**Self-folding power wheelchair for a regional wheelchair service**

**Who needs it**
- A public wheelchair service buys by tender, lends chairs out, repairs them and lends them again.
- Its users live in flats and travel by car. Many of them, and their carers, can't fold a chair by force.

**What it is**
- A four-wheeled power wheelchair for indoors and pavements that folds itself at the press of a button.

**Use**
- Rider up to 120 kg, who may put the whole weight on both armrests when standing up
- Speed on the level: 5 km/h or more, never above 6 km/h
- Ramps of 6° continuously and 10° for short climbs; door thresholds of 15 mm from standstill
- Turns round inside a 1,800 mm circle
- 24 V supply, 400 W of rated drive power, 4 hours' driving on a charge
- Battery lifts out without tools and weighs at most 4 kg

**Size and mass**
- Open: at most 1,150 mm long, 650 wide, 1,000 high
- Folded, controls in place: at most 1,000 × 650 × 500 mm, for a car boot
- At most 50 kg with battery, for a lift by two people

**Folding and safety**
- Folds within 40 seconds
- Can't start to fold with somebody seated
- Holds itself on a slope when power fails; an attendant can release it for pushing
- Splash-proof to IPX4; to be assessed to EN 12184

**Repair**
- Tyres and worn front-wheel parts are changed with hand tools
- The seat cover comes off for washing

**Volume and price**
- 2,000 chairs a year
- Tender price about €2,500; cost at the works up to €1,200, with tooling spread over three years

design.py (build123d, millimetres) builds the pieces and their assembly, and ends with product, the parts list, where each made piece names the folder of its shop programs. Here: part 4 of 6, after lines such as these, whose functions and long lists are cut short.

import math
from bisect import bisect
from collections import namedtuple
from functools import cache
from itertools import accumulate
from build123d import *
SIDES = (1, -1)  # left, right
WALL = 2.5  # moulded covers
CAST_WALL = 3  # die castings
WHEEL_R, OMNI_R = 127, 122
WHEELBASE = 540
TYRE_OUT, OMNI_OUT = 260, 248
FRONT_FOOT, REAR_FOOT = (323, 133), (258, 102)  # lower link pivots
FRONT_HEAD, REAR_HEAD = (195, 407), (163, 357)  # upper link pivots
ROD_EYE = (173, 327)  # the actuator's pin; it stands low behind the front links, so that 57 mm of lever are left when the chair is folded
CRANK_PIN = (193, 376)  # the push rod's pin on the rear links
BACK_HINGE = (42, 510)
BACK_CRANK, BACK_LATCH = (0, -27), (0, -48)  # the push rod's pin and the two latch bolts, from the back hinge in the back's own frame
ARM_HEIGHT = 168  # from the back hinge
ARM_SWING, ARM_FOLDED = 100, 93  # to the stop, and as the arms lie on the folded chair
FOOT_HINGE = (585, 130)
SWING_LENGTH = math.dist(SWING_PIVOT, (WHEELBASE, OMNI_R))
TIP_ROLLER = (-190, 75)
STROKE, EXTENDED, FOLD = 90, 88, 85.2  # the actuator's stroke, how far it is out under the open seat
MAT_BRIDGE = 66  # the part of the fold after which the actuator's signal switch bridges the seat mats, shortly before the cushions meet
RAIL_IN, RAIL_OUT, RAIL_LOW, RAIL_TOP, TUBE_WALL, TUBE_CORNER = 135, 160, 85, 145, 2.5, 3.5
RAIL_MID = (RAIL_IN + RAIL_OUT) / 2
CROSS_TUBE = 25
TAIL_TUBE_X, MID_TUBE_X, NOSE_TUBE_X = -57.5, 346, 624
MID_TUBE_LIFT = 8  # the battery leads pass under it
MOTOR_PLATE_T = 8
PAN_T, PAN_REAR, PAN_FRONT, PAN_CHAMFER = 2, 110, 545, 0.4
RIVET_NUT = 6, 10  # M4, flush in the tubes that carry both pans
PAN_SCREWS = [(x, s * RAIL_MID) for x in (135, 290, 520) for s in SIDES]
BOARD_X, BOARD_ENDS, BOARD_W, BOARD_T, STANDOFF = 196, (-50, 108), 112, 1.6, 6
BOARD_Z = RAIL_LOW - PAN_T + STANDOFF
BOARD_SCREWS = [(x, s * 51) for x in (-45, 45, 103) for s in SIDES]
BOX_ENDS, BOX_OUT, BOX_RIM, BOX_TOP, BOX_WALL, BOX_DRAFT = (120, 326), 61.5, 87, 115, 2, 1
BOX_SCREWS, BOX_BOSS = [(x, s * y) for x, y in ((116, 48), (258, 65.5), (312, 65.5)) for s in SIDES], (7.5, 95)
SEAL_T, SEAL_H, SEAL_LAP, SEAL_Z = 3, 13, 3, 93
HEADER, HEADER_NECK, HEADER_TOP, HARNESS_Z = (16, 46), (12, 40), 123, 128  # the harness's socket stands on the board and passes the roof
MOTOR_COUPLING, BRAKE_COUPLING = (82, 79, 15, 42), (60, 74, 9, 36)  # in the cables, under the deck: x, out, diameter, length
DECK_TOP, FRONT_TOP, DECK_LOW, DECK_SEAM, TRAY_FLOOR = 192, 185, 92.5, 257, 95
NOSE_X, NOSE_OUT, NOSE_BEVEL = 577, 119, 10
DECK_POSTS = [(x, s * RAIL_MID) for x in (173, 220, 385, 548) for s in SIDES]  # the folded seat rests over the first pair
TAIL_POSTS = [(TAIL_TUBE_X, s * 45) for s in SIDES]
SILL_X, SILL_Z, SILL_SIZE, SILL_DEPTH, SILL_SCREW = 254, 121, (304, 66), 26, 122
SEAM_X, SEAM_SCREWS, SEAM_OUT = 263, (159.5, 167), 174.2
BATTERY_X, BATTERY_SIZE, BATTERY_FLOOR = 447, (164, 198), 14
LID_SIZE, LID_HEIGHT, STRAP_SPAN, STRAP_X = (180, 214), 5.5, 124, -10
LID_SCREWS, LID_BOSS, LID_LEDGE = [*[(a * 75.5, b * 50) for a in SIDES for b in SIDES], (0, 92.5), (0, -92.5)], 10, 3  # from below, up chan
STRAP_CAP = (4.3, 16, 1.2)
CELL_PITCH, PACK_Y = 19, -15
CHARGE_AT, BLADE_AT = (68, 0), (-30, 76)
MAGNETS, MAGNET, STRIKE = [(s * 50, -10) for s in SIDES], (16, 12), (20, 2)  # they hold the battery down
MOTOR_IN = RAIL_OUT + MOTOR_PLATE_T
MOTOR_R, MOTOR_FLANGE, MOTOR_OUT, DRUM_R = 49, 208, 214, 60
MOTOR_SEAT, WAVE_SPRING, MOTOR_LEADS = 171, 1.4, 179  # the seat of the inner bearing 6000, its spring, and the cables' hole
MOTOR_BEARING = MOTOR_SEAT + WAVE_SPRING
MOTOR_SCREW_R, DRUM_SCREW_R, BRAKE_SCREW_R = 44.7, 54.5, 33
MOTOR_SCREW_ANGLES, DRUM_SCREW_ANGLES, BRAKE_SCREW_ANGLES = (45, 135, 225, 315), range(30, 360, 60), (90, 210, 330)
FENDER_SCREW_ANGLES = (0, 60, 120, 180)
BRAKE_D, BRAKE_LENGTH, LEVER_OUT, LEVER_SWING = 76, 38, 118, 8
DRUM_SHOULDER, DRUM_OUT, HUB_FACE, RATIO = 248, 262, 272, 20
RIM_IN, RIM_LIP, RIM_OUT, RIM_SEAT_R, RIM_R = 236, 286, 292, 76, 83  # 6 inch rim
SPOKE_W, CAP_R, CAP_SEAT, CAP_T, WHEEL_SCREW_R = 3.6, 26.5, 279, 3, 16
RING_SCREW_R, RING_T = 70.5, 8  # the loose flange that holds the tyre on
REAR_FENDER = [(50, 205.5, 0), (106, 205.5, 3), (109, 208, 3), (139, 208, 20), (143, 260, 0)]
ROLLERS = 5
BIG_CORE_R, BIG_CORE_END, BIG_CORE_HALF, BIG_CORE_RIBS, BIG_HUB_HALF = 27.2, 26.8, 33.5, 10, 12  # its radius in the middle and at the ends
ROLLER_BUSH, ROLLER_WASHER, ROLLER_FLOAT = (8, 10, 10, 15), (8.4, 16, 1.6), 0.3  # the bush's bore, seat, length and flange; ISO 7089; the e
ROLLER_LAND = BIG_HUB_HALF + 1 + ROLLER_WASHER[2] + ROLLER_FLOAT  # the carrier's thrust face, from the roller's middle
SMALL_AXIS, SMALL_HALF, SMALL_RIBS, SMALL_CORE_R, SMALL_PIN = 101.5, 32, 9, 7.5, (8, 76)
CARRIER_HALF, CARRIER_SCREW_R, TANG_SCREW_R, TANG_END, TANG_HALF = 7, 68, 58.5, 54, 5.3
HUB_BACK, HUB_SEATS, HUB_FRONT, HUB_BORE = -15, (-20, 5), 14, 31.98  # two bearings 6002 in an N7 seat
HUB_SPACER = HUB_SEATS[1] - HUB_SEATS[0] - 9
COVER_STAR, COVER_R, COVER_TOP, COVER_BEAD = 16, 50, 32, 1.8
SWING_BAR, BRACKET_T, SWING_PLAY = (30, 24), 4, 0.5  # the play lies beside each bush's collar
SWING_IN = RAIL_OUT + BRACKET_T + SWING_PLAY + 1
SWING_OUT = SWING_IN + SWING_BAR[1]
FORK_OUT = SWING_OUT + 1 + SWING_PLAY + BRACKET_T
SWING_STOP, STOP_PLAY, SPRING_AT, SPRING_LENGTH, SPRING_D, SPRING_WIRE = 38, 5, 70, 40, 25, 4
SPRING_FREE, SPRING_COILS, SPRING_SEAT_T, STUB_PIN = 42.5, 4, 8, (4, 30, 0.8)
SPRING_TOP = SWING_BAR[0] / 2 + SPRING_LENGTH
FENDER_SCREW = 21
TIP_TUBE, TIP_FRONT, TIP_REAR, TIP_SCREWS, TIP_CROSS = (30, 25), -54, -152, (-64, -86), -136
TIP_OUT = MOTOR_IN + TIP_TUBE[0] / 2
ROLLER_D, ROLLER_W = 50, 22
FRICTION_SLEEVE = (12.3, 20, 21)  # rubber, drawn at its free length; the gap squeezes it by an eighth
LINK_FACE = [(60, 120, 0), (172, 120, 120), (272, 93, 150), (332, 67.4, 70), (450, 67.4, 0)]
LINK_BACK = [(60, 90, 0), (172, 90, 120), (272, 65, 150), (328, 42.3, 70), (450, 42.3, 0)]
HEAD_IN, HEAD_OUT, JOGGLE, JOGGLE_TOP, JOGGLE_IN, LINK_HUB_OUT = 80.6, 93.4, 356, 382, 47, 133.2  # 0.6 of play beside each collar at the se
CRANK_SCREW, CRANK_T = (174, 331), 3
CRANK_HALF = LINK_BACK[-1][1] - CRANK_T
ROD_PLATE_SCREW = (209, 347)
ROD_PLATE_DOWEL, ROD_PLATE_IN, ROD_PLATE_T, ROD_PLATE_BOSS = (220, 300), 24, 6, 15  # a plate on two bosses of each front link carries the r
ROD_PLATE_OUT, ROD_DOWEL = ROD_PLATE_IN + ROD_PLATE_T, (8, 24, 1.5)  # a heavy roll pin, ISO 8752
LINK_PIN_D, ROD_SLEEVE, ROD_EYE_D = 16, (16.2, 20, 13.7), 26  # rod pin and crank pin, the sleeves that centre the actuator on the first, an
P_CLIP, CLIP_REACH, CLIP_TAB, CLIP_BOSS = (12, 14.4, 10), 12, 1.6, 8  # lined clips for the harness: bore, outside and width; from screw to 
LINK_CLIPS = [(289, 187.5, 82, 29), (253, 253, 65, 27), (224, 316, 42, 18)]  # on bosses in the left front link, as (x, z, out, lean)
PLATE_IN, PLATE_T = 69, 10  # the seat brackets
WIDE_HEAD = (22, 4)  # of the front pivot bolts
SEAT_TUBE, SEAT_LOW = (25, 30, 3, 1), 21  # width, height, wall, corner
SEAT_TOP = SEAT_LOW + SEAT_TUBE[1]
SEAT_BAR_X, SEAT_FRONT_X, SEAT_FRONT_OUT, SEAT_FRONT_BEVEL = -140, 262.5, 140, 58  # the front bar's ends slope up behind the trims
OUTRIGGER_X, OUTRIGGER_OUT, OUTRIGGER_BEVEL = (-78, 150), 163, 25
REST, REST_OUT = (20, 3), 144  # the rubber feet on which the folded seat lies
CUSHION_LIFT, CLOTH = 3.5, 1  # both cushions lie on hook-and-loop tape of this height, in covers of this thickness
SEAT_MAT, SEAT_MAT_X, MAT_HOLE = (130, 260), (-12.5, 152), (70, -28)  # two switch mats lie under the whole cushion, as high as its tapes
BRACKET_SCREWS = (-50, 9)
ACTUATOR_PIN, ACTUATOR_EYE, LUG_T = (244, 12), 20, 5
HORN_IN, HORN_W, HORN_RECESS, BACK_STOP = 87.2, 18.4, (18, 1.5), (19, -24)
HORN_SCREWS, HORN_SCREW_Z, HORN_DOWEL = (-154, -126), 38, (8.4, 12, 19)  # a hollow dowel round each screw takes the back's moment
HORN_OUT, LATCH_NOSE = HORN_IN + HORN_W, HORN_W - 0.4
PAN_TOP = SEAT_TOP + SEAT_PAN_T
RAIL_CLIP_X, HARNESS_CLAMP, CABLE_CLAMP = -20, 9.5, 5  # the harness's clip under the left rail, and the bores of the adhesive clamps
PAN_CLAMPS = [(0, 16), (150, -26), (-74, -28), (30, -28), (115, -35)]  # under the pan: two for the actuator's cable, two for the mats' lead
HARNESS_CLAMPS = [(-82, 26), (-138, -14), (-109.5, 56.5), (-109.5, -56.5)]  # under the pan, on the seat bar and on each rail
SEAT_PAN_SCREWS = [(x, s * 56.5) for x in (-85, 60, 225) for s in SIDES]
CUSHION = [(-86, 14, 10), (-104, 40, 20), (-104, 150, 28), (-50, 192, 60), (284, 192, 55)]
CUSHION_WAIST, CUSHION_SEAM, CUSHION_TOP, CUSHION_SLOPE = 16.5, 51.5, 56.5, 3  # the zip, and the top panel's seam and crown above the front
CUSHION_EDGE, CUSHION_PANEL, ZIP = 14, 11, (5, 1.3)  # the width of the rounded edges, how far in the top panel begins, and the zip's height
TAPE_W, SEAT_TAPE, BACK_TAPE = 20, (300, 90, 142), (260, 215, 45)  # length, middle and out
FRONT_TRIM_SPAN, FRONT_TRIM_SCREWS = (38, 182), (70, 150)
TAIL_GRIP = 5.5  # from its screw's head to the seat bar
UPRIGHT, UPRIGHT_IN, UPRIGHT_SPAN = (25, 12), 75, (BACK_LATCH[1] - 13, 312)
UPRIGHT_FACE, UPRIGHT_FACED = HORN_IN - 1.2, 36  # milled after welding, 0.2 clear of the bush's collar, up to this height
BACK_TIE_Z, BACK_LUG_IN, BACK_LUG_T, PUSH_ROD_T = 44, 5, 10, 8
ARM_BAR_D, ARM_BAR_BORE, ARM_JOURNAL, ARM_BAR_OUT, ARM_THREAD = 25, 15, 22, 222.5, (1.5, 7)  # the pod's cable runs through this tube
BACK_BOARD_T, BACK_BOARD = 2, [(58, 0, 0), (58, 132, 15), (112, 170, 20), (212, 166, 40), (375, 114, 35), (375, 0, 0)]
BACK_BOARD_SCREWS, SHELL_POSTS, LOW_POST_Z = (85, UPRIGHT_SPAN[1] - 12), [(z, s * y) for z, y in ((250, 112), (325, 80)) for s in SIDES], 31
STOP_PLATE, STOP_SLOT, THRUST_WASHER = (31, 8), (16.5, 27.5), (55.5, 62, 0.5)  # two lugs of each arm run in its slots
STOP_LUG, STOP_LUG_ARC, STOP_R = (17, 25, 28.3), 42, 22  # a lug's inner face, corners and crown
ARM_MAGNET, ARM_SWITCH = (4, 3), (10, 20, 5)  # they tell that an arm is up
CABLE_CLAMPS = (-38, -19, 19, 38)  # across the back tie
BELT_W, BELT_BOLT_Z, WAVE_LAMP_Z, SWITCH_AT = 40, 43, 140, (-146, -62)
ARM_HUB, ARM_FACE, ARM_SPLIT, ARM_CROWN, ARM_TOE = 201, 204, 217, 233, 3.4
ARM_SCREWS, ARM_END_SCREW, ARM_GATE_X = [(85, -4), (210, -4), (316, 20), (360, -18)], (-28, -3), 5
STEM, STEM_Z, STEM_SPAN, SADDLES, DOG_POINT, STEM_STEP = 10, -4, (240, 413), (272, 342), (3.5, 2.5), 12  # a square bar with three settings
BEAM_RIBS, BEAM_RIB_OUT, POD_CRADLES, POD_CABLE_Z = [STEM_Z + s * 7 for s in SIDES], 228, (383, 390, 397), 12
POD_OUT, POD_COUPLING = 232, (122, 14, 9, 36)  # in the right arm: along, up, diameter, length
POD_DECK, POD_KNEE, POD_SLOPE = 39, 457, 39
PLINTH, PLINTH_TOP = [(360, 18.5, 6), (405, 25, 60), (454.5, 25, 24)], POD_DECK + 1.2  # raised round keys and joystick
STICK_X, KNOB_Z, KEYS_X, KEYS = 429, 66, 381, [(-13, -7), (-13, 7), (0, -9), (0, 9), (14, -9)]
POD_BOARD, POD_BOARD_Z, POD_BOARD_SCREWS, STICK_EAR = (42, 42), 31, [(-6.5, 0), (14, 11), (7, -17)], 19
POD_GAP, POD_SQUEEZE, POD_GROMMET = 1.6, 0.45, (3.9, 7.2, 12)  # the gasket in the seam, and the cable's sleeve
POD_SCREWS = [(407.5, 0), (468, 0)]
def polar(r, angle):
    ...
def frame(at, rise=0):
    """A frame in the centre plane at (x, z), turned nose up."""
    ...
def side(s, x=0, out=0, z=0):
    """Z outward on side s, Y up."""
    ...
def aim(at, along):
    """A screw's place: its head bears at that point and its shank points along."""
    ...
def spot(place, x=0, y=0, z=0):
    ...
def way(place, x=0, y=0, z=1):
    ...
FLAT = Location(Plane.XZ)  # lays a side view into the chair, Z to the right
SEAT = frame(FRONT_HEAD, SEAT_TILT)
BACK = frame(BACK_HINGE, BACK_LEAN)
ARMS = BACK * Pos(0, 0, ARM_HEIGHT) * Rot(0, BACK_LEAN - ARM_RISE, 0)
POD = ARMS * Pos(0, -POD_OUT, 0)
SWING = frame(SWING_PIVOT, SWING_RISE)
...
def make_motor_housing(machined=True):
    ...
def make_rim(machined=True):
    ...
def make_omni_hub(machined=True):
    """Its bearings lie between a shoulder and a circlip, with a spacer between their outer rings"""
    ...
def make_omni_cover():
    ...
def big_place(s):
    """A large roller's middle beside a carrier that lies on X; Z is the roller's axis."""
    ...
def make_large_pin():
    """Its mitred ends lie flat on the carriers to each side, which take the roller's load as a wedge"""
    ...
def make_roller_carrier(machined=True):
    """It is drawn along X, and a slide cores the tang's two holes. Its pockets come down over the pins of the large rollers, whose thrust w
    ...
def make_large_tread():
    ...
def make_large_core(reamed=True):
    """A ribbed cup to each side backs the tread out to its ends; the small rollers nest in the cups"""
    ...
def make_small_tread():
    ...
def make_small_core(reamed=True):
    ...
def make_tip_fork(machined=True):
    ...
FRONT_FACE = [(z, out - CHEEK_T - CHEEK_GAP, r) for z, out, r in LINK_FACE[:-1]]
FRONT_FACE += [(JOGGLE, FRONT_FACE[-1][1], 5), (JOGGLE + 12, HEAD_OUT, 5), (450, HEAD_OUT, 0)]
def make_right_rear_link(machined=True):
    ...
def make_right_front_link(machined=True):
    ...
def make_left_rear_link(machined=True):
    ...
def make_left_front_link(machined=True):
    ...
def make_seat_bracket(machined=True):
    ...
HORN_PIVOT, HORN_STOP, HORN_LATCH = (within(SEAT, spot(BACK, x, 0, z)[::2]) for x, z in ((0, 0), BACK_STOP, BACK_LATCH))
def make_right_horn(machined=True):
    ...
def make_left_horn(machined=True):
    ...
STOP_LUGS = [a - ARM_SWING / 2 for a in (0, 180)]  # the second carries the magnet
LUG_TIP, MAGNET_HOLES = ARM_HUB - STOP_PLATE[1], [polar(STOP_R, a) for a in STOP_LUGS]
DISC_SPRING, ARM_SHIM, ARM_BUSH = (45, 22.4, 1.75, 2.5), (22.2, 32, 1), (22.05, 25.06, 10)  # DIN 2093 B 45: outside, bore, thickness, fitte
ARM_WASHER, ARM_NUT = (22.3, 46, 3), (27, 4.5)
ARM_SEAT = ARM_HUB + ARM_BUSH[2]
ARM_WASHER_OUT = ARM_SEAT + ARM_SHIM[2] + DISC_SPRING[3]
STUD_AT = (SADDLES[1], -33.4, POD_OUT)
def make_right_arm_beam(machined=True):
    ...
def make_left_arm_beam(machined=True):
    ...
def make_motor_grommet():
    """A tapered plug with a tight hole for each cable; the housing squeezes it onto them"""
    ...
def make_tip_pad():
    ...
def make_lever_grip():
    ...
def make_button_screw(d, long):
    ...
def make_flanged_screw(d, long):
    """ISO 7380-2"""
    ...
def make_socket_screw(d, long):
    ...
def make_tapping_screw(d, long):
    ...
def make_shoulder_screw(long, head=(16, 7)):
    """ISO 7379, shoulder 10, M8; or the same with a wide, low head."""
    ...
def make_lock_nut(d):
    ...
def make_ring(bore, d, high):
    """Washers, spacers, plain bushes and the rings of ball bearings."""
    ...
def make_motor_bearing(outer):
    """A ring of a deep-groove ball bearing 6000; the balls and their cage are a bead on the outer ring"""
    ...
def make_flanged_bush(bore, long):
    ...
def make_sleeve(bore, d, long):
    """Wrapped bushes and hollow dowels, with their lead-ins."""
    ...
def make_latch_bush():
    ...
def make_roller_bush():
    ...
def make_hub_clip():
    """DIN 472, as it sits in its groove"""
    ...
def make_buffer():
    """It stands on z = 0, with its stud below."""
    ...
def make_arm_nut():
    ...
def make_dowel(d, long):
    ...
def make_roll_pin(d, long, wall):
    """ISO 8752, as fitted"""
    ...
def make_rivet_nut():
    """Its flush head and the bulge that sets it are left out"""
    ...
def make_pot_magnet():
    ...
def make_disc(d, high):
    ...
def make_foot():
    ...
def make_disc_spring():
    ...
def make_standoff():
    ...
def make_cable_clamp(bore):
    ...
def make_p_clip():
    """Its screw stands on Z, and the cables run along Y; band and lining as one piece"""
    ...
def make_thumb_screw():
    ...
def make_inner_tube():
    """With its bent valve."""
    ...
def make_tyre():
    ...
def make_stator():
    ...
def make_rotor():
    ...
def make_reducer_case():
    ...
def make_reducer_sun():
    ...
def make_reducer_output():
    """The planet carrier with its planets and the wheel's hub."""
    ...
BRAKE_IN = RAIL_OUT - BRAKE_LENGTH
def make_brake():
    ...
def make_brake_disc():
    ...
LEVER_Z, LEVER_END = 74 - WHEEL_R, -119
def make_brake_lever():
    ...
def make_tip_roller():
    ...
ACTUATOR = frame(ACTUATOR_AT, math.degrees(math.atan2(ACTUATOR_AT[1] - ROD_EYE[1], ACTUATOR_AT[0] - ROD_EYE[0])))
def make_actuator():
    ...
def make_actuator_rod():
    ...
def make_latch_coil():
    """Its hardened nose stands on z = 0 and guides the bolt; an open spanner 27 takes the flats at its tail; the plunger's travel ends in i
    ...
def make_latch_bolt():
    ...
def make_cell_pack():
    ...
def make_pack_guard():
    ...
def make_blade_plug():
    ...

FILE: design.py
def make_blade_socket():
    with BuildPart() as part:
        add([prism(oblong(44, 16, 3), 0, 12), prism(oblong(24, 10, 1), 12, BATTERY_FLOOR + WALL + 11)])
        cut(*[post(2.3, 0, 10, s * 18) for s in SIDES])
    return part.part


def make_charge_socket():
    with BuildPart() as part:
        add([post(16, -18, 0), prism(oblong(21, 26, 4), 0, 2.5, 15)])
    return part.part


def make_harness_socket():
    """Its gasket lies against the box's roof."""
    with BuildPart() as part:
        add([prism(oblong(*HEADER, 3), BOARD_Z + BOARD_T, BOX_TOP - BOX_WALL), prism(oblong(*HEADER_NECK, 3), BOX_TOP - BOX_WALL, HEADER_TOP)])
    return part.part


def make_harness_plug():
    """Its hood grips the cables, which leave it to the left."""
    with BuildPart() as part:
        add([prism(oblong(HEADER[0] + 2, HEADER[1], 4), BOX_TOP + 1, HEADER_TOP + 1), prism(oblong(HEADER[0] + 6, HEADER[1], 4), HEADER_TOP - 1, HARNESS_Z + 7)])
        cut(prism(oblong(*HEADER_NECK, 3), BOX_TOP, HEADER_TOP, inset=-0.05))
    return part.part


@cache
def make_coupling(d, long):
    """Plug, socket and the clip that holds them, as one piece"""
    with BuildPart() as part:
        add([post(d, -long / 2, long / 2, 0, d / 2 + 1.5, at=Plane.YZ), block(-8, 8, -7, 7, 0, 1.5), block(-4, 4, -d / 4, d / 4, 1.5, d / 2)])
    return part.part


def make_fold_switch():
    with BuildPart() as part:
        add(across([(-14, 0, 0), (21, 0, 0), (21, 2.5, 0), (9, 2.5, 0), (9, 25, 2), (-14, 25, 2), (-20, 12, 1)], 9))
        cut(post(4.5, 0, 3, 15))
    return part.part


def make_arm_switch():
    w, long, high = ARM_SWITCH
    return plate(sketch(oblong(w, long, 1)), high)


def make_seat_mat():
    return plate(sketch(oblong(*SEAT_MAT, 8)), CUSHION_LIFT)


@cache
def make_tape(long):
    """Hook side and loop side, closed, as one piece"""
    return plate(sketch(oblong(long, TAPE_W, 0)), CUSHION_LIFT)


def make_seat_zip():
    """Its slider and teeth are left out"""
    high, proud = ZIP
    with BuildPart() as part:
        add(prism(both(CUSHION), CUSHION_WAIST - high / 2, CUSHION_WAIST + high / 2, inset=-proud))
        cut(prism(both(CUSHION), 0, CUSHION_TOP, inset=0.15))
    return part.part


def make_joystick():
    under = POD_DECK - WALL
    with BuildPart() as part:
        add([prism(oblong(28, 28, 3), 10, POD_BOARD_Z), prism(oblong(8, 2 * STICK_EAR + 7, 3), POD_BOARD_Z - 1.6, POD_BOARD_Z), post(19.6, POD_BOARD_Z, POD_DECK + 2)])
        cut(*[post(3.2, 20, 35, 0, s * STICK_EAR) for s in SIDES], Solid.make_sphere(7.05, Plane((0, 0, under))), post(11, under, POD_DECK + 2, draft=-20))
    return part.part


def make_stick():
    with BuildPart() as part:
        add([Solid.make_sphere(7, Plane((0, 0, POD_DECK - WALL))), post(8, POD_DECK, KNOB_Z + 13.5)])
    return part.part


def make_boot():
    folds = [(22, 0), (22, 1.5), (14, 6), (19, 9.5), (11, 13.5), (15.5, 17), (8, 21), (7, KNOB_Z - PLINTH_TOP - 1)]
    with BuildPart() as part:
        revolve(profile([*folds, (3.75, folds[-1][1]), *[(r - 2.6, z) for r, z in folds[-2:1:-1]], (17, 1.5), (17, 0)]), Axis.Z)
    return part.part


def make_display():
    with BuildPart() as part:
        add(prism(oblong(78, 47, 10, 45), 0, 4, 25))
    return part.part


def make_belt():
    """Drawn up short, as it lies when not in use."""
    x = UPRIGHT[0] / 2
    with BuildPart() as part:
        extrude(sketch(oblong(2, 2 * UPRIGHT_OUT + UPRIGHT[1], 0, x + 1)), BELT_W / 2, both=True)
        for s in SIDES:
            loop = [(x + 1, s * 22, 0), (x + 13, s * 22, 0), (x + 16, s * 68, 6), (x + 1, s * 70, 0)][::s]
            extrude(Face(outline(loop), [outline(loop, 2)]), BELT_W / 2, both=True)
        cut(*[post(d, 0, 30, s * UPRIGHT_OUT, z, at=Plane.YZ) for s in SIDES for d, z in ((4.5, 0), (5.5, BELT_BOLT_Z - LOW_POST_Z))])
    return part.part


def make_buckle():
    with BuildPart() as part:
        add(prism(oblong(44, BELT_W + 8, 6), UPRIGHT[0] / 2 + 2, UPRIGHT[0] / 2 + 16, 6, at=Plane.YZ))
    return part.part


# ---------------------------------------------------------------- assembly

def outboard(place, x, z, out, s):
    """Z outward on side s, at (x, z) of that frame."""
    return place * side(s, x, out, z)


def inboard(place, x, z, out, s):
    """Z toward the centre plane."""
    return place * side(-s, x, -out, z)


def beside(place, s, out, t):
    """Lays a plate of thickness t, drawn as seen from the right, with its inner face that far out on side s."""
    return place * Pos(0, s * out + (t if s > 0 else 0), 0) * FLAT


def at_angle(r, angle, z=0):
    return Pos(*polar(r, angle), z)


if __name__ == "__main__":
    CHAIR = Location()
    ACROSS = Rot(0, 0, 90)  # a length along Y
    OVER = Rot(180, 0, 0)
    drives = [side(s, 0, 0, WHEEL_R) for s in SIDES]
    stubs = [outboard(SWING, SWING_LENGTH, 0, 0, s) for s in SIDES]
    omnis = [side(s, WHEELBASE, OMNI_OUT, OMNI_R) * Rot(0, 0, 90 + 90 * s) for s in SIDES]
    carriers = [omni * Rot(0, 0, 72 * k + 36) for omni in omnis for k in range(ROLLERS)]
    bigs = [carrier * big_place(-1) for carrier in carriers]
    smalls = [carrier * Pos(SMALL_AXIS, 0, 0) * Rot(90, 0, 0) for carrier in carriers]
    levers = [Pos(0, s * (LEVER_OUT - 1.5), WHEEL_R) * FLAT for s in SIDES]
    SHELL = BACK * Location(Plane((0, 0, 0), (0, 0, 1), (-1, 0, 0)))
    BOARD = BACK * Pos(UPRIGHT[0] / 2, 0, 0) * Location(BACK_PLANE)
    SEAT_PAD, PAD = SEAT * Pos(0, 0, PAN_TOP + CUSHION_LIFT), BOARD * Pos(0, 0, BACK_BOARD_T + CUSHION_LIFT + CLOTH)
    LID = BATTERY * Pos(0, 0, BATTERY_RIM)
    DRIVE_BOARD = Pos(BOARD_X, 0, BOARD_Z)
    seals = [Pos(x, 0, BOX_RIM) * Rot(0, s * BOX_DRAFT, 0) * Pos(s * BOX_WALL - SEAL_T * (s < 0), 0, 0) * Location(Plane.YZ) for x, s in zip(BOX_ENDS, SIDES)]

    under_deck = lambda x, out, s: Pos(x, s * out, TRAY_FLOOR - WALL) * ACROSS * OVER
    ARM_FLOOR = ARMS * FLAT * Pos(*POD_COUPLING[:2], arm_out(ARM_FACE + CAST_WALL, POD_COUPLING[0])) * Rot(0, -ARM_TOE, 0)
    lamp = SEAT * FLAT * Location(LAMP)
    lamps = [Location(Plane(Vector(p.X, -s * p.Y, p.Z), Vector(x[0], -s * x[1], x[2]), Vector(z[0], -s * z[1], z[2]))) for s in SIDES for p, x, z in [(lamp.position, way(lamp, 1, 0, 0), way(lamp))]]
    wave_lamps = [BACK * Location(Plane((-UPRIGHT[0] / 2, s * UPRIGHT_OUT, WAVE_LAMP_Z), (0, 1, 0), (-1, 0, 0))) for s in SIDES]
    rod_rise = math.degrees(math.atan2(*tuple(Vector(spot(BACK, BACK_CRANK[0], 0, BACK_CRANK[1])[::2]) - Vector(CRANK_PIN))[1::-1]))
    ROD = frame(CRANK_PIN, rod_rise)

    tail_tube, cross_tube, motor_plate, bracket_leg, spring_seat = make_tail_tube(), make_cross_tube(), make_motor_plate(), make_bracket_leg(), make_spring_seat()
    rear_fender, front_fender, tip_arm, tip_pad, tip_fork, tip_roller = make_rear_fender(), make_front_fender(), make_tip_arm(), make_tip_pad(), make_tip_fork(), make_tip_roller()
    housing, stator, rotor, rotor_hub, rotor_shaft = make_motor_housing(), make_stator(), make_rotor(), make_rotor_hub(), make_rotor_shaft()
    reducer, sun, output, brake, brake_disc, brake_lever, lever_grip = make_reducer_case(), make_reducer_sun(), make_reducer_output(), make_brake(), make_brake_disc(), make_brake_lever(), make_lever_grip()
    rim, rim_ring, tyre, wheel_cap = make_rim(), make_rim_ring(), make_tyre(), make_wheel_cap()
    swing_arm, stub_axle, spring, omni_hub, omni_cover, carrier = make_swing_arm(), make_stub_axle(), make_spring(), make_omni_hub(), make_omni_cover(), make_roller_carrier()
    big_pin, big_core, big_tread, small_core, small_tread = make_large_pin(), make_large_core(), make_large_tread(), make_small_core(), make_small_tread()
    cross_shaft, crank_plate, rod_plate, seat_bracket, seat_rail, outrigger, actuator_lug = make_cross_shaft(), make_crank_plate(), make_rod_plate(), make_seat_bracket(), make_seat_rail(), make_outrigger(), make_actuator_lug()
    front_trim, lamp_lens, lamp_board, stop_plate, key, standoff, thumb_screw = make_front_trim(), make_lamp_lens(), make_lamp_board(), make_stop_plate(), make_key(), make_standoff(), make_thumb_screw()
    hub_clip, roller_bush, buffer, motor_grommet, seat_mat, p_clip = make_hub_clip(), make_roller_bush(), make_buffer(), make_motor_grommet(), make_seat_mat(), make_p_clip()
    button, socket, tapping, shoulder = make_button_screw, make_socket_screw, make_tapping_screw, make_shoulder_screw
    inner_tube, pot_magnet, latch_coil, latch_bolt = make_inner_tube(), make_pot_magnet(), make_latch_coil(), make_latch_bolt()
    latches = [inboard(SEAT, *HORN_LATCH, HORN_OUT, s) for s in SIDES]
    arm_switches = [inboard(BACK * Pos(0, 0, ARM_HEIGHT) * Rot(0, -STOP_ANGLE - STOP_LUGS[1] - ARM_FOLDED - 16, 0), STOP_R + 1, 0, ARM_SHOULDER - STOP_PLATE[1], s) for s in SIDES]
    p_clips = [*[inboard(CHAIR, x, z, out, 1) * Rot(0, 0, lean) for x, z, out, lean in LINK_CLIPS], SEAT * Location(Plane((RAIL_CLIP_X, SEAT_RAIL_OUT, SEAT_LOW), (0, -1, 0), DOWN))]
    tie_clamps, pan_clamps = [SHELL * Pos(BACK_TIE_Z, y, UPRIGHT[0] / 2) for y in CABLE_CLAMPS], [SEAT * Pos(*p, SEAT_TOP) * OVER for p in PAN_CLAMPS]
    harness_clamps = [SEAT * Pos(*p, SEAT_TOP) * (ACROSS if k else OVER) for k, p in enumerate(HARNESS_CLAMPS)]
    keys = [POD * Pos(KEYS_X + x, y, POD_BOARD_Z) for x, y in KEYS]

    assembly = Compound(children=[
        Pos(0, RAIL_MID, RAIL_Z) * make_left_rail(),  # Left rail-1
        Pos(0, -RAIL_MID, RAIL_Z) * make_right_rail(),  # Right rail-1
        *[Pos(x, 0, RAIL_LOW + lift + CROSS_TUBE / 2) * ACROSS * cross_tube for x, lift in ((MID_TUBE_X, MID_TUBE_LIFT), (NOSE_TUBE_X, 0))],  # Cross tube
        Pos(TAIL_TUBE_X, 0, RAIL_LOW + CROSS_TUBE / 2) * ACROSS * tail_tube,  # Tail tube-1
        *[beside(CHAIR, s, RAIL_OUT, MOTOR_PLATE_T) * motor_plate for s in SIDES],  # Motor plate
        *[beside(SWING, s, out, BRACKET_T) * bracket_leg for s in SIDES for out in (RAIL_OUT, FORK_OUT - BRACKET_T)],  # Bracket leg
        *[SWING * Pos(SPRING_AT, s * (SWING_IN + SWING_OUT) / 2, SPRING_TOP) * spring_seat for s in SIDES],  # Spring seat
        Pos(0, 0, RAIL_LOW - PAN_T) * make_belly_pan(),  # Belly pan-1
        *[aim((*p, RAIL_LOW - PAN_T), UP) * button(4, 12) for p in PAN_SCREWS],  # Pan screw
        *[Pos(*p, RAIL_LOW) * make_rivet_nut() for p in PAN_SCREWS],  # Pan nut
        *[Pos(BOARD_X + x, y, RAIL_LOW - PAN_T) * standoff for x, y in BOARD_SCREWS],  # Standoff
        DRIVE_BOARD * make_drive_board(),  # Drive board-1
        *[DRIVE_BOARD * Pos(*p, BOARD_T) * button(3, 6) for p in BOARD_SCREWS],  # Board screw
        Pos(*HEADER_AT) * make_harness_socket(),  # Harness socket-1
        Pos(*HEADER_AT) * make_harness_plug(),  # Harness plug-1
        Pos(0, 0, RAIL_LOW) * make_box_gasket(),  # Box gasket-1
        CHAIR * make_controller_box(),  # Controller box-1
        seals[0] * make_rear_seal(),  # Rear seal-1
        seals[1] * make_front_seal(),  # Front seal-1
        *[aim((*p, RAIL_LOW - PAN_T), UP) * tapping(3.5, 9.5) for p in BOX_SCREWS],  # Box screw
        BATTERY * Pos(*BLADE_AT) * make_blade_socket(),  # Battery socket-1
        *[BATTERY * aim((BLADE_AT[0] + s * 18, BLADE_AT[1], -PAN_T), UP) * tapping(2.9, 9.5) for s in SIDES],  # Socket screw
        *[BATTERY * Pos(*p) * pot_magnet for p in MAGNETS],  # Battery magnet
        *[BATTERY * aim((*p, -PAN_T), UP) * button(4, 8) for p in MAGNETS],  # Magnet screw
        *[under_deck(*MOTOR_COUPLING[:2], s) * make_coupling(*MOTOR_COUPLING[2:]) for s in SIDES],  # Motor coupling
        *[under_deck(*BRAKE_COUPLING[:2], s) * make_coupling(*BRAKE_COUPLING[2:]) for s in SIDES],  # Brake coupling
        CHAIR * make_rear_deck(),  # Rear deck-1
        CHAIR * make_front_deck(),  # Front deck-1
        *[aim((*p, RAIL_TOP - TUBE_WALL), UP) * tapping(4.2, 13) for p in DECK_POSTS],  # Deck screw
        *[aim((*p, RAIL_LOW + CROSS_TUBE - TUBE_WALL), UP) * tapping(4.2, 13) for p in TAIL_POSTS],  # Tail screw
        side(1, SILL_X, RAIL_OUT, SILL_Z) * make_left_sill(),  # Left sill-1
        side(-1, SILL_X, RAIL_OUT, SILL_Z) * make_right_sill(),  # Right sill-1
        *[inboard(CHAIR, SILL_X + k * SILL_SCREW, SILL_Z, RAIL_OUT - TUBE_WALL, s) * tapping(4.2, 13) for s in SIDES for k in SIDES],  # Sill screw
        *[side(s, SEAM_X, SEAM_OUT + 0.1, z) * tapping(2.9, 9.5) for s in SIDES for z in SEAM_SCREWS],  # Seam screw
        BATTERY * make_battery_case(),  # Battery case-1
        *[BATTERY * Pos(*p, MAGNET[1]) * make_disc(*STRIKE) for p in MAGNETS],  # Strike disc
        BATTERY * Pos(0, PACK_Y, BATTERY_FLOOR + WALL) * make_cell_pack(),  # Cell pack-1
        BATTERY * Pos(0, PACK_Y, BATTERY_FLOOR + WALL + 68) * make_pack_guard(),  # Pack guard-1
        BATTERY * Pos(*BLADE_AT, BATTERY_FLOOR + WALL) * make_blade_plug(),  # Battery plug-1
        BATTERY * Pos(0, 0, BATTERY_TOP) * make_battery_gasket(),  # Battery gasket-1
        LID * make_battery_lid(),  # Battery lid-1
        *[LID * aim((*p, -LID_BOSS - LID_LEDGE), UP) * tapping(3.5, 13) for p in LID_SCREWS],  # Lid screw
        LID * Pos(STRAP_X, 0, LID_HEIGHT) * make_strap(),  # Strap-1
        *[LID * Pos(STRAP_X, s * STRAP_SPAN / 2, LID_HEIGHT + WALL) * make_ring(*STRAP_CAP) for s in SIDES],  # Strap washer
        *[LID * Pos(STRAP_X, s * STRAP_SPAN / 2, LID_HEIGHT + WALL + STRAP_CAP[2]) * tapping(4.2, 13) for s in SIDES],  # Strap screw
        LID * Pos(*CHARGE_AT, LID_HEIGHT) * make_charge_socket(),  # Charging socket-1
        *[drive * Rot(0, 0, 90 + 90 * s) * housing for drive, s in zip(drives, SIDES)],  # Motor housing
        *[drive * at_angle(MOTOR_SCREW_R, a, RAIL_OUT) * OVER * socket(5, 18) for drive in drives for a in MOTOR_SCREW_ANGLES],  # Housing screw
        *[Pos(MOTOR_R - 0.4, s * MOTOR_LEADS, WHEEL_R) * Location(Plane.YZ) * motor_grommet for s in SIDES],  # Motor grommet
        *[drive * stator for drive in drives],  # Stator
        *[drive * rotor for drive in drives],  # Rotor
        *[drive * rotor_hub for drive in drives],  # Rotor hub
        *[drive * rotor_shaft for drive in drives],  # Rotor shaft
        *[drive * Pos(0, 0, z) * make_motor_bearing(True) for drive in drives for z in (MOTOR_BEARING, MOTOR_OUT)],  # Motor bearing outer
        *[drive * Pos(0, 0, z) * make_motor_bearing(False) for drive in drives for z in (MOTOR_BEARING, MOTOR_OUT)],  # Motor bearing inner
        *[drive * Pos(0, 0, MOTOR_SEAT) * make_ring(22, 25.6, WAVE_SPRING) for drive in drives],  # Bearing spring
        *[drive * reducer for drive in drives],  # Reducer case
        *[drive * sun for drive in drives],  # Reducer sun
        *[drive * Rot(0, 0, 90 + 90 * s) * output for drive, s in zip(drives, SIDES)],  # Reducer output
        *[drive * at_angle(DRUM_SCREW_R, a, DRUM_SHOULDER) * socket(5, 40) for drive in drives for a in DRUM_SCREW_ANGLES],  # Reducer screw
        *[drive * brake for drive in drives],  # Brake
        *[drive * brake_disc for drive in drives],  # Brake disc
        *[place * brake_lever for place in levers],  # Brake lever
        *[place * Location(Plane((LEVER_END + 30, LEVER_Z, 0), (0, 1, 0), (-1, 0, 0))) * lever_grip for place in levers],  # Lever grip
        *[drive * at_angle(BRAKE_SCREW_R, a, BRAKE_IN) * OVER * socket(4, 45) for drive in drives for a in BRAKE_SCREW_ANGLES],  # Brake screw
        *[drive * rear_fender for drive in drives],  # Rear fender
        *[drive * at_angle(DRUM_SCREW_R + 0.5, a, REAR_FENDER[0][1]) * OVER * button(4, 8) for drive in drives for a in FENDER_SCREW_ANGLES],  # Rear fender screw
        *[drive * Rot(0, 0, 90 + 90 * s) * rim for drive, s in zip(drives, SIDES)],  # Rim
        *[drive * Pos(0, 0, (RIM_IN + RIM_LIP) / 2) * tyre for drive in drives],  # Tyre
        *[drive * Rot(0, 0, 90 + 90 * s) * Pos(0, 0, (RIM_IN + RIM_LIP) / 2) * inner_tube for drive, s in zip(drives, SIDES)],  # Inner tube
        *[drive * Rot(0, 0, 90 + 90 * s) * Pos(0, 0, RIM_IN - RING_T) * rim_ring for drive, s in zip(drives, SIDES)],  # Rim ring
        *[drive * at_angle(RING_SCREW_R, 72 * k + 102 + 90 * s, RIM_IN - RING_T) * OVER * button(4, 16) for drive, s in zip(drives, SIDES) for k in range(5)],  # Ring screw
        *[drive * Rot(0, 0, 90 + 90 * s) * Pos(0, 0, CAP_SEAT) * wheel_cap for drive, s in zip(drives, SIDES)],  # Wheel cap
        *[drive * at_angle(WHEEL_SCREW_R, a + 90 + 90 * s, CAP_SEAT + CAP_T) * button(6, 25) for drive, s in zip(drives, SIDES) for a in (60, 180, 300)],  # Wheel screw
        *[Pos(0, s * TIP_OUT, TIP_ROLLER[1]) * tip_arm for s in SIDES],  # Anti-tip arm
        *[Pos(0, s * TIP_OUT, TIP_ROLLER[1] + TIP_TUBE[1] / 2) * tip_pad for s in SIDES],  # Anti-tip pad
        *[side(s, x, MOTOR_IN + TIP_TUBE[0], TIP_ROLLER[1]) * make_ring(6.4, 12, 1.6) for s in SIDES for x in TIP_SCREWS],  # Anti-tip washer
        *[side(s, x, MOTOR_IN + TIP_TUBE[0] + 1.6, TIP_ROLLER[1]) * socket(6, 40) for s in SIDES for x in TIP_SCREWS],  # Anti-tip screw
        *[side(s, x, MOTOR_IN + TUBE_WALL, TIP_ROLLER[1]) * make_ring(6.4, 10, TIP_TUBE[0] - 2 * TUBE_WALL) for s in SIDES for x in TIP_SCREWS],  # Anti-tip sleeve
        *[Pos(TIP_ROLLER[0], s * TIP_OUT, TIP_ROLLER[1]) * tip_fork for s in SIDES],  # Anti-tip fork
        *[side(s, TIP_CROSS, MOTOR_IN + TIP_TUBE[0], TIP_ROLLER[1]) * button(5, 25) for s in SIDES],  # Fork screw
        *[side(s, TIP_ROLLER[0], TIP_OUT, TIP_ROLLER[1]) * tip_roller for s in SIDES],  # Anti-tip roller
        *[side(s, TIP_ROLLER[0], TIP_OUT - ROLLER_W / 2 - 0.3, TIP_ROLLER[1]) * make_ring(6.1, 8, ROLLER_W + 0.6) for s in SIDES],  # Roller sleeve
        *[side(s, TIP_ROLLER[0], MOTOR_IN + TIP_TUBE[0], TIP_ROLLER[1]) * button(6, 40) for s in SIDES],  # Roller bolt
        *[inboard(CHAIR, *TIP_ROLLER, MOTOR_IN, s) * make_lock_nut(6) for s in SIDES],  # Roller nut
        *[SWING * Pos(0, s * (SWING_IN + SWING_OUT) / 2, 0) * swing_arm for s in SIDES],  # Swing arm
        *[place * make_flanged_bush(10, 12) for s in SIDES for place in (outboard(SWING, 0, 0, SWING_IN, s), inboard(SWING, 0, 0, SWING_OUT, s))],  # Swing bush
        *[outboard(SWING, x, 0, FORK_OUT, s) * shoulder(60) for s in SIDES for x in (0, SWING_STOP)],  # Swing bolt
        *[inboard(SWING, x, 0, FORK_OUT - 60, s) * make_lock_nut(8) for s in SIDES for x in (0, SWING_STOP)],  # Swing nut
        *[SWING * Pos(SPRING_AT, s * (SWING_IN + SWING_OUT) / 2, SWING_BAR[0] / 2) * spring for s in SIDES],  # Spring
        *[SWING * aim((SPRING_AT, s * (SWING_IN + SWING_OUT) / 2, z), along) * buffer for s in SIDES for z, along in ((SWING_BAR[0] / 2, DOWN), (SPRING_TOP, UP))],  # Spring buffer
        *[stub * stub_axle for stub in stubs],  # Stub axle
        *[SWING * Pos(SWING_LENGTH, s * (SWING_IN + SWING_OUT) / 2, -SWING_BAR[0] / 2) * make_roll_pin(*STUB_PIN) for s in SIDES],  # Stub pin
        *[stub * front_fender for stub in stubs],  # Front fender
        *[stub * Pos(k * FENDER_SCREW, 0, SWING_OUT + WALL) * button(5, 12) for stub in stubs for k in SIDES],  # Front fender screw
        *[omni * omni_hub for omni in omnis],  # Omni hub
        *[omni * Pos(0, 0, z) * make_ring(21, 32, 9) for omni in omnis for z in HUB_SEATS],  # Hub bearing outer
        *[omni * Pos(0, 0, z) * make_ring(15, 20.4, 9) for omni in omnis for z in HUB_SEATS],  # Hub bearing inner
        *[omni * Pos(0, 0, HUB_SEATS[0] + 9) * make_ring(15.2, 19, HUB_SPACER) for omni in omnis],  # Hub spacer
        *[omni * Pos(0, 0, HUB_SEATS[0] + 9) * make_ring(28.5, 31.8, HUB_SPACER) for omni in omnis],  # Hub outer spacer
        *[omni * Pos(0, 0, HUB_FRONT) * hub_clip for omni in omnis],  # Hub circlip
        *[omni * Pos(0, 0, HUB_FRONT) * make_ring(6.4, 18, 1.6) for omni in omnis],  # Hub washer
        *[omni * Pos(0, 0, HUB_FRONT + 1.6) * button(6, 12) for omni in omnis],  # Hub screw
        *[omni * omni_cover for omni in omnis],  # Omni cover
        *[place * carrier for place in carriers],  # Roller carrier
        *[place * Pos(CARRIER_SCREW_R, 0, COVER_STAR) * button(4, 30) for place in carriers],  # Carrier screw
        *[place * Pos(TANG_SCREW_R, 0, CARRIER_HALF) * button(4, 20) for place in carriers],  # Tang screw
        *[place * big_core for place in bigs],  # Large core
        *[place * big_tread for place in bigs],  # Large tread
        *[place * Location(Plane.ZX) * big_pin for place in bigs],  # Large pin
        *[place * end * Pos(0, 0, BIG_HUB_HALF) * roller_bush for place in bigs for end in (CHAIR, OVER)],  # Roller bush
        *[place * end * Pos(0, 0, ROLLER_LAND - ROLLER_WASHER[2]) * make_ring(*ROLLER_WASHER) for place in bigs for end in (CHAIR, OVER)],  # Roller washer
        *[place * small_core for place in smalls],  # Small core
        *[place * small_tread for place in smalls],  # Small tread
        *[place * Pos(0, 0, -SMALL_PIN[1] / 2) * make_dowel(*SMALL_PIN) for place in smalls],  # Small pin
        FOOT * make_footplate(),  # Footplate-1
        *[outboard(FOOT, 0, 0, (NOSE_OUT - 2 + RAIL_IN - FRICTION_SLEEVE[2]) / 2, s) * make_ring(*FRICTION_SLEEVE) for s in SIDES],  # Friction sleeve
        *[frame(at) * FLAT * cross_shaft for at in (FRONT_FOOT, REAR_FOOT, FOOT_HINGE)],  # Cross shaft
        *[outboard(CHAIR, *at, RAIL_OUT, s) * make_ring(6.4, 18, 1.6) for at in (FRONT_FOOT, REAR_FOOT, FOOT_HINGE) for s in SIDES],  # Shaft washer
        *[outboard(CHAIR, *at, RAIL_OUT + 1.6, s) * button(6, 12) for at in (FRONT_FOOT, REAR_FOOT, FOOT_HINGE) for s in SIDES],  # Shaft screw
        FLAT * make_left_front_link(),  # Left front link-1

        FLAT * make_right_front_link(),  # Right front link-1
        FLAT * make_left_rear_link(),  # Left rear link-1
        FLAT * make_right_rear_link(),  # Right rear link-1
        *[inboard(CHAIR, *at, LINK_HUB_OUT, s) * make_flanged_bush(12, 12) for at in (FRONT_FOOT, REAR_FOOT) for s in SIDES],  # Foot bush
        *[outboard(CHAIR, *at, LINK_BACK[0][1], s) * make_flanged_bush(12, 12) for at in (FRONT_FOOT, REAR_FOOT) for s in SIDES],  # Foot bush
        *[outboard(CHAIR, *FRONT_HEAD, HEAD_IN, s) * make_flanged_bush(10, 12) for s in SIDES],  # Pivot bush
        *[inboard(CHAIR, *REAR_HEAD, LINK_FACE[-1][1], s) * make_flanged_bush(10, 12) for s in SIDES],  # Pivot bush
        *[outboard(CHAIR, *BACK_HINGE, HORN_IN, s) * make_flanged_bush(10, 12) for s in SIDES],  # Pivot bush
        *[outboard(CHAIR, *FRONT_HEAD, PLATE_IN + 25, s) * shoulder(25, WIDE_HEAD) for s in SIDES],  # Front pivot bolt
        *[outboard(CHAIR, *REAR_HEAD, PLATE_IN + PLATE_T, s) * shoulder(40) for s in SIDES],  # Rear pivot bolt
        *[inboard(CHAIR, *at, out, s) * make_lock_nut(8) for at, out in ((REAR_HEAD, PLATE_IN + PLATE_T - 40), (FRONT_HEAD, PLATE_IN)) for s in SIDES],  # Pivot nut
        frame(ROD_EYE) * FLAT * make_rod_pin(),  # Rod pin-1
        *[outboard(CHAIR, *ROD_EYE, ROD_PLATE_IN - ROD_SLEEVE[2], s) * make_ring(*ROD_SLEEVE) for s in SIDES],  # Rod pin sleeve
        *[outboard(CHAIR, *ROD_EYE, ROD_PLATE_OUT, s) * make_flanged_screw(6, 12) for s in SIDES],  # Rod pin screw
        *[beside(CHAIR, s, ROD_PLATE_IN, ROD_PLATE_T) * rod_plate for s in SIDES],  # Rod plate
        *[outboard(CHAIR, *ROD_PLATE_DOWEL, ROD_PLATE_IN, s) * make_roll_pin(*ROD_DOWEL) for s in SIDES],  # Rod plate pin
        *[outboard(CHAIR, *ROD_PLATE_SCREW, FRONT_FACE[-3][1], s) * button(6, 40) for s in SIDES],  # Rod plate screw
        *[beside(CHAIR, s, CRANK_HALF, CRANK_T) * crank_plate for s in SIDES],  # Crank plate
        *[inboard(CHAIR, *CRANK_SCREW, CRANK_HALF, s) * button(6, 12) for s in SIDES],  # Crank screw
        frame(CRANK_PIN) * FLAT * make_crank_pin(),  # Crank pin-1
        *[outboard(CHAIR, *CRANK_PIN, CRANK_HALF + CRANK_T, s) * make_flanged_screw(6, 12) for s in SIDES],  # Crank pin screw
        ROD * Pos(0, PUSH_ROD_T / 2, 0) * FLAT * make_push_rod(),  # Push rod-1
        outboard(BACK, *BACK_CRANK, BACK_LUG_IN, -1) * shoulder(20),  # Push rod bolt-1
        outboard(BACK, *BACK_CRANK, BACK_LUG_IN + BACK_LUG_T, 1) * make_lock_nut(8),  # Push rod nut-1
        ACTUATOR * make_actuator(),  # Actuator-1
        ACTUATOR * make_actuator_rod(),  # Actuator rod-1
        outboard(SEAT, *ACTUATOR_PIN, 15, 1) * shoulder(30),  # Actuator bolt-1
        outboard(SEAT, *ACTUATOR_PIN, 15, -1) * make_lock_nut(8),  # Actuator nut-1
        *[SEAT * Pos(0, s * (PLATE_IN + PLATE_T / 2), 0) * FLAT * seat_bracket for s in SIDES],  # Seat bracket
        *[outboard(SEAT, x, BAR_Z, PLATE_IN + PLATE_T, s) * button(8, 45) for s in SIDES for x in BRACKET_SCREWS],  # Bracket bolt
        *[inboard(SEAT, x, BAR_Z, PLATE_IN - SEAT_TUBE[0], s) * make_lock_nut(8) for s in SIDES for x in BRACKET_SCREWS],  # Bracket nut
        *[SEAT * Pos(0, s * SEAT_RAIL_OUT, BAR_Z) * seat_rail for s in SIDES],  # Seat rail
        *[inboard(SEAT, x, BAR_Z, PLATE_IN, s) * make_ring(8.4, 12, SEAT_TUBE[0]) for s in SIDES for x in BRACKET_SCREWS],  # Rail sleeve
        SEAT * Pos(SEAT_FRONT_X, 0, BAR_Z) * ACROSS * make_seat_front_bar(),  # Seat front bar-1
        SEAT * Pos(SEAT_BAR_X, 0, BAR_Z) * ACROSS * make_seat_bar(),  # Seat bar-1
        *[SEAT * Pos(x, 0, BAR_Z) * Rot(0, 0, 90 * s) * outrigger for s in SIDES for x in OUTRIGGER_X],  # Outrigger
        *[SEAT * Pos(OUTRIGGER_X[1], s * REST_OUT, SEAT_LOW) * make_foot() for s in SIDES],  # Seat rest
        *[beside(SEAT, s, ACTUATOR_EYE / 2, LUG_T) * actuator_lug for s in SIDES],  # Actuator lug
        SEAT * Pos(0, HORN_IN + HORN_W / 2, 0) * FLAT * make_left_horn(),  # Left horn-1
        SEAT * Pos(0, -HORN_IN - HORN_W / 2, 0) * FLAT * make_right_horn(),  # Right horn-1
        *[outboard(SEAT, x, HORN_SCREW_Z, HORN_OUT, s) * button(8, 45) for s in SIDES for x in HORN_SCREWS],  # Horn screw
        *[outboard(SEAT, x, HORN_SCREW_Z, HORN_IN - HORN_DOWEL[2] / 2, s) * make_sleeve(*HORN_DOWEL) for s in SIDES for x in HORN_SCREWS],  # Horn dowel
        *[inboard(SEAT, *HORN_STOP, HORN_IN, s) * socket(8, 16) for s in SIDES],  # Back stop
        SEAT * Pos(0, 0, SEAT_TOP) * make_seat_pan(),  # Seat pan-1
        *[SEAT * Pos(*p, PAN_TOP) * button(4, 12) for p in SEAT_PAN_SCREWS],  # Seat pan screw
        *[SEAT * Pos(*p, SEAT_TOP - RIVET_NUT[1]) * make_rivet_nut() for p in SEAT_PAN_SCREWS],  # Seat pan nut
        *[SEAT * Pos(x, 0, PAN_TOP) * seat_mat for x in SEAT_MAT_X],  # Seat switch
        *[SEAT * Pos(SEAT_TAPE[1], s * SEAT_TAPE[2], PAN_TOP) * make_tape(SEAT_TAPE[0]) for s in SIDES],  # Seat tape
        SEAT_PAD * make_seat_cover_base(),  # Seat cover base-1
        SEAT_PAD * make_seat_cushion(),  # Seat cushion-1
        SEAT_PAD * make_seat_cover(),  # Seat cover-1
        SEAT_PAD * make_seat_zip(),  # Seat zip-1
        SEAT * FLAT * make_left_trim(),  # Left trim-1
        SEAT * FLAT * make_right_trim(),  # Right trim-1
        *[SEAT * Pos(0, s * sum(FRONT_TRIM_SPAN) / 2, 0) * front_trim for s in SIDES],  # Front trim
        *[SEAT * Pos(*p, PAN_TOP + WALL) * tapping(4.2, 13) for p in TRIM_SCREWS],  # Trim screw
        *[place * lamp_lens for place in lamps],  # Lamp lens
        *[place * Pos(0, 0, -WALL - BOARD_T) * lamp_board for place in lamps],  # Lamp board
        *[place * lamp_board for place in wave_lamps],  # Lamp board
        *[place * Pos(0, 0, BOARD_T) * button(3, 6) for place in wave_lamps],  # Lamp screw
        SEAT * make_tail_cover(),  # Tail cover-1
        SEAT * Location(TAIL_SCREW.offset(TAIL_GRIP)) * make_flanged_screw(4, 16),  # Tail cover screw-1
        SEAT * Pos(*SWITCH_AT, SEAT_TOP) * make_fold_switch(),  # Fold switch-1
        SEAT * Pos(*SWITCH_SCREW, SEAT_TOP + 2.5) * button(4, 12),  # Switch screw-1
        BACK * Pos(0, UPRIGHT_IN, 0) * FLAT * make_left_upright(),  # Left upright-1
        BACK * Pos(0, -UPRIGHT_IN, 0) * FLAT * make_right_upright(),  # Right upright-1
        *[inboard(BACK, *BACK_LATCH, UPRIGHT_FACE, s) * make_latch_bush() for s in SIDES],  # Latch bush
        BACK * Pos(0, 0, BACK_TIE_Z) * ACROSS * make_back_tie(),  # Back tie-1
        *[place * make_cable_clamp(CABLE_CLAMP) for place in tie_clamps + pan_clamps],  # Cable clamp
        *[place * make_cable_clamp(HARNESS_CLAMP) for place in harness_clamps],  # Harness clamp
        *[place * p_clip for place in p_clips],  # Harness clip
        *[place * Pos(0, 0, CLIP_TAB) * tapping(4.2, 13) for place in p_clips],  # Clip screw
        beside(BACK, 1, BACK_LUG_IN, BACK_LUG_T) * make_back_lug(),  # Back lug-1
        BACK * Pos(0, 0, ARM_HEIGHT) * FLAT * make_arm_bar(),  # Arm bar-1
        *[beside(BACK * Pos(0, 0, ARM_HEIGHT), s, ARM_SHOULDER - STOP_PLATE[1], STOP_PLATE[1]) * stop_plate for s in SIDES],  # Stop plate
        *[place * make_arm_switch() for place in arm_switches],  # Arm switch
        *[outboard(BACK, 0, 0, UPRIGHT_IN + 30, s) * shoulder(30) for s in SIDES],  # Back pivot bolt
        *[inboard(BACK, 0, 0, UPRIGHT_IN, s) * make_lock_nut(8) for s in SIDES],  # Back pivot nut
        *[place * latch_coil for place in latches],  # Latch coil
        *[place * latch_bolt for place in latches],  # Latch bolt
        BOARD * make_back_board(),  # Back board-1
        *[BOARD * Pos(z, s * UPRIGHT_OUT, BACK_BOARD_T) * button(4, 8) for z in BACK_BOARD_SCREWS for s in SIDES],  # Back board screw
        SHELL * make_back_shell(),  # Back shell-1
        SHELL * make_wave_lens(),  # Wave lens-1
        *[BOARD * Pos(*p, BACK_BOARD_T) * tapping(4.2, 13) for p in SHELL_POSTS],  # Shell screw
        *[BOARD * Pos(BACK_TAPE[1], s * BACK_TAPE[2], BACK_BOARD_T) * make_tape(BACK_TAPE[0]) for s in SIDES],  # Back tape
        PAD * Pos(0, 0, -CLOTH) * make_back_cover_panel(),  # Back cover panel-1
        PAD * make_back_cushion(),  # Back cushion-1
        PAD * make_back_cover(),  # Back cover-1
        BACK * Pos(0, 0, LOW_POST_Z) * make_belt(),  # Lap belt-1
        BACK * Pos(0, 0, LOW_POST_Z) * make_buckle(),  # Belt buckle-1
        *[BOARD * Pos(LOW_POST_Z, s * UPRIGHT_OUT, 2) * tapping(4.2, 38) for s in SIDES],  # Low shell screw
        *[BOARD * Pos(BELT_BOLT_Z, s * UPRIGHT_OUT, 2) * button(5, 10) for s in SIDES],  # Belt bolt
        ARMS * FLAT * make_left_arm_beam(),  # Left arm beam-1
        ARMS * FLAT * make_right_arm_beam(),  # Right arm beam-1
        ARMS * FLAT * make_left_arm_cover(),  # Left arm cover-1
        ARMS * FLAT * make_right_arm_cover(),  # Right arm cover-1
        *[outboard(ARMS, 0, 0, ARM_SHOULDER, s) * make_ring(*THRUST_WASHER) for s in SIDES],  # Thrust washer
        *[outboard(ARMS, 0, 0, ARM_HUB, s) * make_sleeve(*ARM_BUSH) for s in SIDES],  # Arm bush
        *[outboard(ARMS, *MAGNET_HOLES[1], LUG_TIP, s) * make_disc(*ARM_MAGNET) for s in SIDES],  # Arm magnet
        *[outboard(ARMS, 0, 0, ARM_SEAT, s) * make_ring(*ARM_SHIM) for s in SIDES],  # Arm shim
        *[outboard(ARMS, 0, 0, ARM_SEAT + ARM_SHIM[2], s) * make_disc_spring() for s in SIDES],  # Disc spring
        *[outboard(ARMS, 0, 0, ARM_WASHER_OUT, s) * make_ring(*ARM_WASHER) for s in SIDES],  # Arm washer
        *[outboard(ARMS, 0, 0, ARM_WASHER_OUT + ARM_WASHER[2], s) * make_arm_nut() for s in SIDES],  # Arm nut
        *[inboard(ARMS, *p, arm_out(ARM_SPLIT, p[0]) - 3, s) * tapping(3.5, 13) for s in SIDES for p in ARM_SCREWS],  # Arm screw
        *[outboard(ARMS, *ARM_END_SCREW, arm_out(ARM_SPLIT, ARM_END_SCREW[0]) + WALL, s) * tapping(3.5, 13) for s in SIDES],  # Arm end screw
        *[ARMS * aim((STUD_AT[0], s * POD_OUT, STEM_Z - STEM / 2 - 25), UP) * thumb_screw for s in SIDES],  # Thumb screw
        ARM_FLOOR * make_coupling(*POD_COUPLING[2:]),  # Pod coupling-1
        POD * Pos(0, 0, STEM_Z) * make_pod_stem(),  # Pod stem-1
        POD * make_pod_base(),  # Pod base-1
        POD * make_pod_top(),  # Pod top-1
        POD * make_pod_gasket(),  # Pod gasket-1
        POD * Pos(POD_REAR + 2, 0, POD_CABLE_Z) * Location(Plane.YZ) * make_ring(*POD_GROMMET),  # Pod grommet-1
        POD * Pos(KEYS_X, 0, POD_BOARD_Z) * make_key_mat(),  # Key mat-1
        POD * aim((*POD_SCREWS[0], POD_SEATS[0] - 3), UP) * tapping(3.5, 25),  # Stem screw-1
        POD * aim((*POD_SCREWS[1], POD_SEATS[1] - 3), UP) * tapping(3.5, 13),  # Pod screw-1
        POD * Pos(KEYS_X, 0, POD_BOARD_Z - BOARD_T) * make_pod_board(),  # Pod board-1
        *[POD * aim((KEYS_X + x, y, POD_BOARD_Z - BOARD_T), UP) * tapping(2.9, 8) for x, y in POD_BOARD_SCREWS],  # Pod board screw
        *[place * key for place in keys[:-1]],  # Key
        keys[-1] * key,  # Power key-1
        POD * Pos(STICK_X, 0, 0) * make_joystick(),  # Joystick-1
        POD * Pos(STICK_X, 0, 0) * make_stick(),  # Stick-1
        *[POD * aim((STICK_X, s * STICK_EAR, POD_BOARD_Z - 1.6), UP) * tapping(2.9, 8) for s in SIDES],  # Joystick screw
        POD * Pos(STICK_X, 0, PLINTH_TOP) * make_boot(),  # Boot-1
        POD * Pos(STICK_X, 0, KNOB_Z) * make_knob(),  # Knob-1
        POD * Location(POD_FACE) * make_display(),  # Display-1
    ])

    # ------------------------------------------------------------ product

    RED, BLACK, GREY = "#b81f2d paint", "black paint", "#8d8f92 plastic"
    ALU, SHEET, CAST, STEEL = "aluminium 6061-T6", "aluminium 5052-H32", "aluminium A380", "mild steel S235"

    def made(material, finish, *names, **more):
        return {name: {"folder": name.lower().replace("anti-tip", "tip").replace(" ", "_"), "material": material, "finish": finish, **more} for name in names}

    def bought(what, *names, **more):
        return {name: {"bought": what, **more} for name in names}

    def n(name, *numbers):
        return [f"{name}-{k}" for k in numbers or (1,)]

    def each(name, count, first=1):
        return n(name, *range(first, first + count))

    def on(k, *kinds):
        """The copies on side k, 0 the left and 1 the right; a kind is a name, or (name, copies on each side)."""
        return [c for kind in kinds for name, count in [(kind, 1) if isinstance(kind, str) else kind] for c in each(name, count, k * count + 1)]

    def ones(*names):
        return [f"{name}-1" for name in names]

    REDUCER = "flat planetary reducer 120 x 58, 20:1, 60 N m peak, with output bearings, lip seal and an O-ring on its pilot"
    MOTOR = "frameless brushless motor 85 x 13, bore 51, 24 V 200 W, 2500 rpm, Hall sensors"
    BRAKE = "spring-applied brake 3 N m, 24 V 11 W, bore 10, 76 x 38, pilot 22, with hand release lever and its switch"
    ACTUATOR_NAME = f"electric linear actuator 24 V 70 W, 6000 N, 3 mm/s, stroke {STROKE}, self-locking to 8000 N, eyes 10 and 16, with position potentiometer, end switches and a signal switch that is shut up to {EXTENDED - MAT_BRIDGE} mm out"
    LATCH = "solenoid bolt 24 V 36 W intermittent, 30 x 28, hardened nose M20 x 1.5, hardened bolt 9.7 with a tapered tip, stroke 12, sprung out, with a pull knob and contacts for home and drawn"
    TYRE = "pneumatic tyre 10 x 2.5-6, block tread, 254 x 66, with inner tube and bent valve"
    JOYSTICK = "two-axis Hall joystick 5 V, sprung to the middle"
    BELT = "lap belt, webbing 40 mm, with steel eyes and side release buckle"
    BUSH = dict(material="steel with bronze and PTFE", finish="bronze")
    # Machine screws and shoulder bolts that have no lock nut are bought with a locking patch, which their names leave out
    pieces = {
        **made(ALU, BLACK, "Left rail", "Right rail", "Cross tube", "Motor plate", "Bracket leg", "Spring seat", "Swing arm", "Seat rail", "Seat front bar", "Seat bar", "Outrigger", "Actuator lug", "Wheel cap", "Rim ring"),
        **made("structural steel S355", BLACK, "Left upright", "Right upright", "Back tie", "Back lug", "Stop plate", "Rod plate"),
        **made("structural steel S355", BLACK, "Arm bar", threads=[{"male": True, "d": ARM_JOURNAL, "pitch": ARM_THREAD[0], "from": [0, 0, s * ARM_BAR_OUT], "to": [0, 0, s * (ARM_BAR_OUT - ARM_THREAD[1])]} for s in SIDES]),
        **made(ALU, "grey paint", "Tail tube"), **made(ALU, "aluminium", "Rotor hub"),
        **made(SHEET, BLACK, "Belly pan", "Seat pan", "Back board"),
        **made(STEEL, BLACK, "Anti-tip arm", "Push rod", "Crank plate"),
        **made("alloy steel 42CrMo4", "zinc steel", "Rod pin", "Crank pin", "Pod stem"), **made("steel C45", "zinc steel", "Cross shaft", "Stub axle"), **made("steel C45", "steel", "Rotor shaft"),
        **made("spring steel", "black paint", "Spring"), **made("stainless steel 304", "stainless steel", "Large pin"),
        **made(CAST, BLACK, "Left front link", "Right front link", "Left rear link", "Right rear link", "Seat bracket", "Left horn", "Right horn", "Anti-tip fork", "Omni hub", "Left arm beam", "Right arm beam"),
        **made(CAST, "aluminium", "Motor housing", "Roller carrier"), **made(CAST, "aluminium", "Rim", inside=BLACK),
        **made("ABS", RED, "Rear deck", "Front deck", "Left trim", "Right trim", "Front trim", "Back shell", "Left arm cover", "Right arm cover"),
        **made("ABS", GREY, "Left sill", "Right sill"), **made("ABS", "black plastic", "Tail cover"),
        **made("PP", "#2c2d30 plastic", "Rear fender", "Front fender"),
        **made("PA6-GF30", "#232426 plastic", "Footplate", "Omni cover", "Large core"), **made("PA6", "black plastic", "Small core"),
        **made("rubber NR", "black rubber", "Large tread", "Small tread"), **made("rubber EPDM", "black rubber", "Knob", "Anti-tip pad", "Motor grommet"), **made("rubber EPDM", "#d42a2a plastic", "Lever grip"),
        **made("PC", "#e9e6ea plastic", "Lamp lens", "Wave lens"),
        **made("PC-ABS V0", "#3a3b3e plastic", "Battery case"), **made("PC-ABS V0", "#b4b6b9 plastic", "Battery lid"), **made("TPU", "#c9824d plastic", "Strap"),
        **made("PC-ABS", "#3d4049 plastic", "Pod base"), **made("PC-ABS", "#9a9eac plastic", "Pod top"),
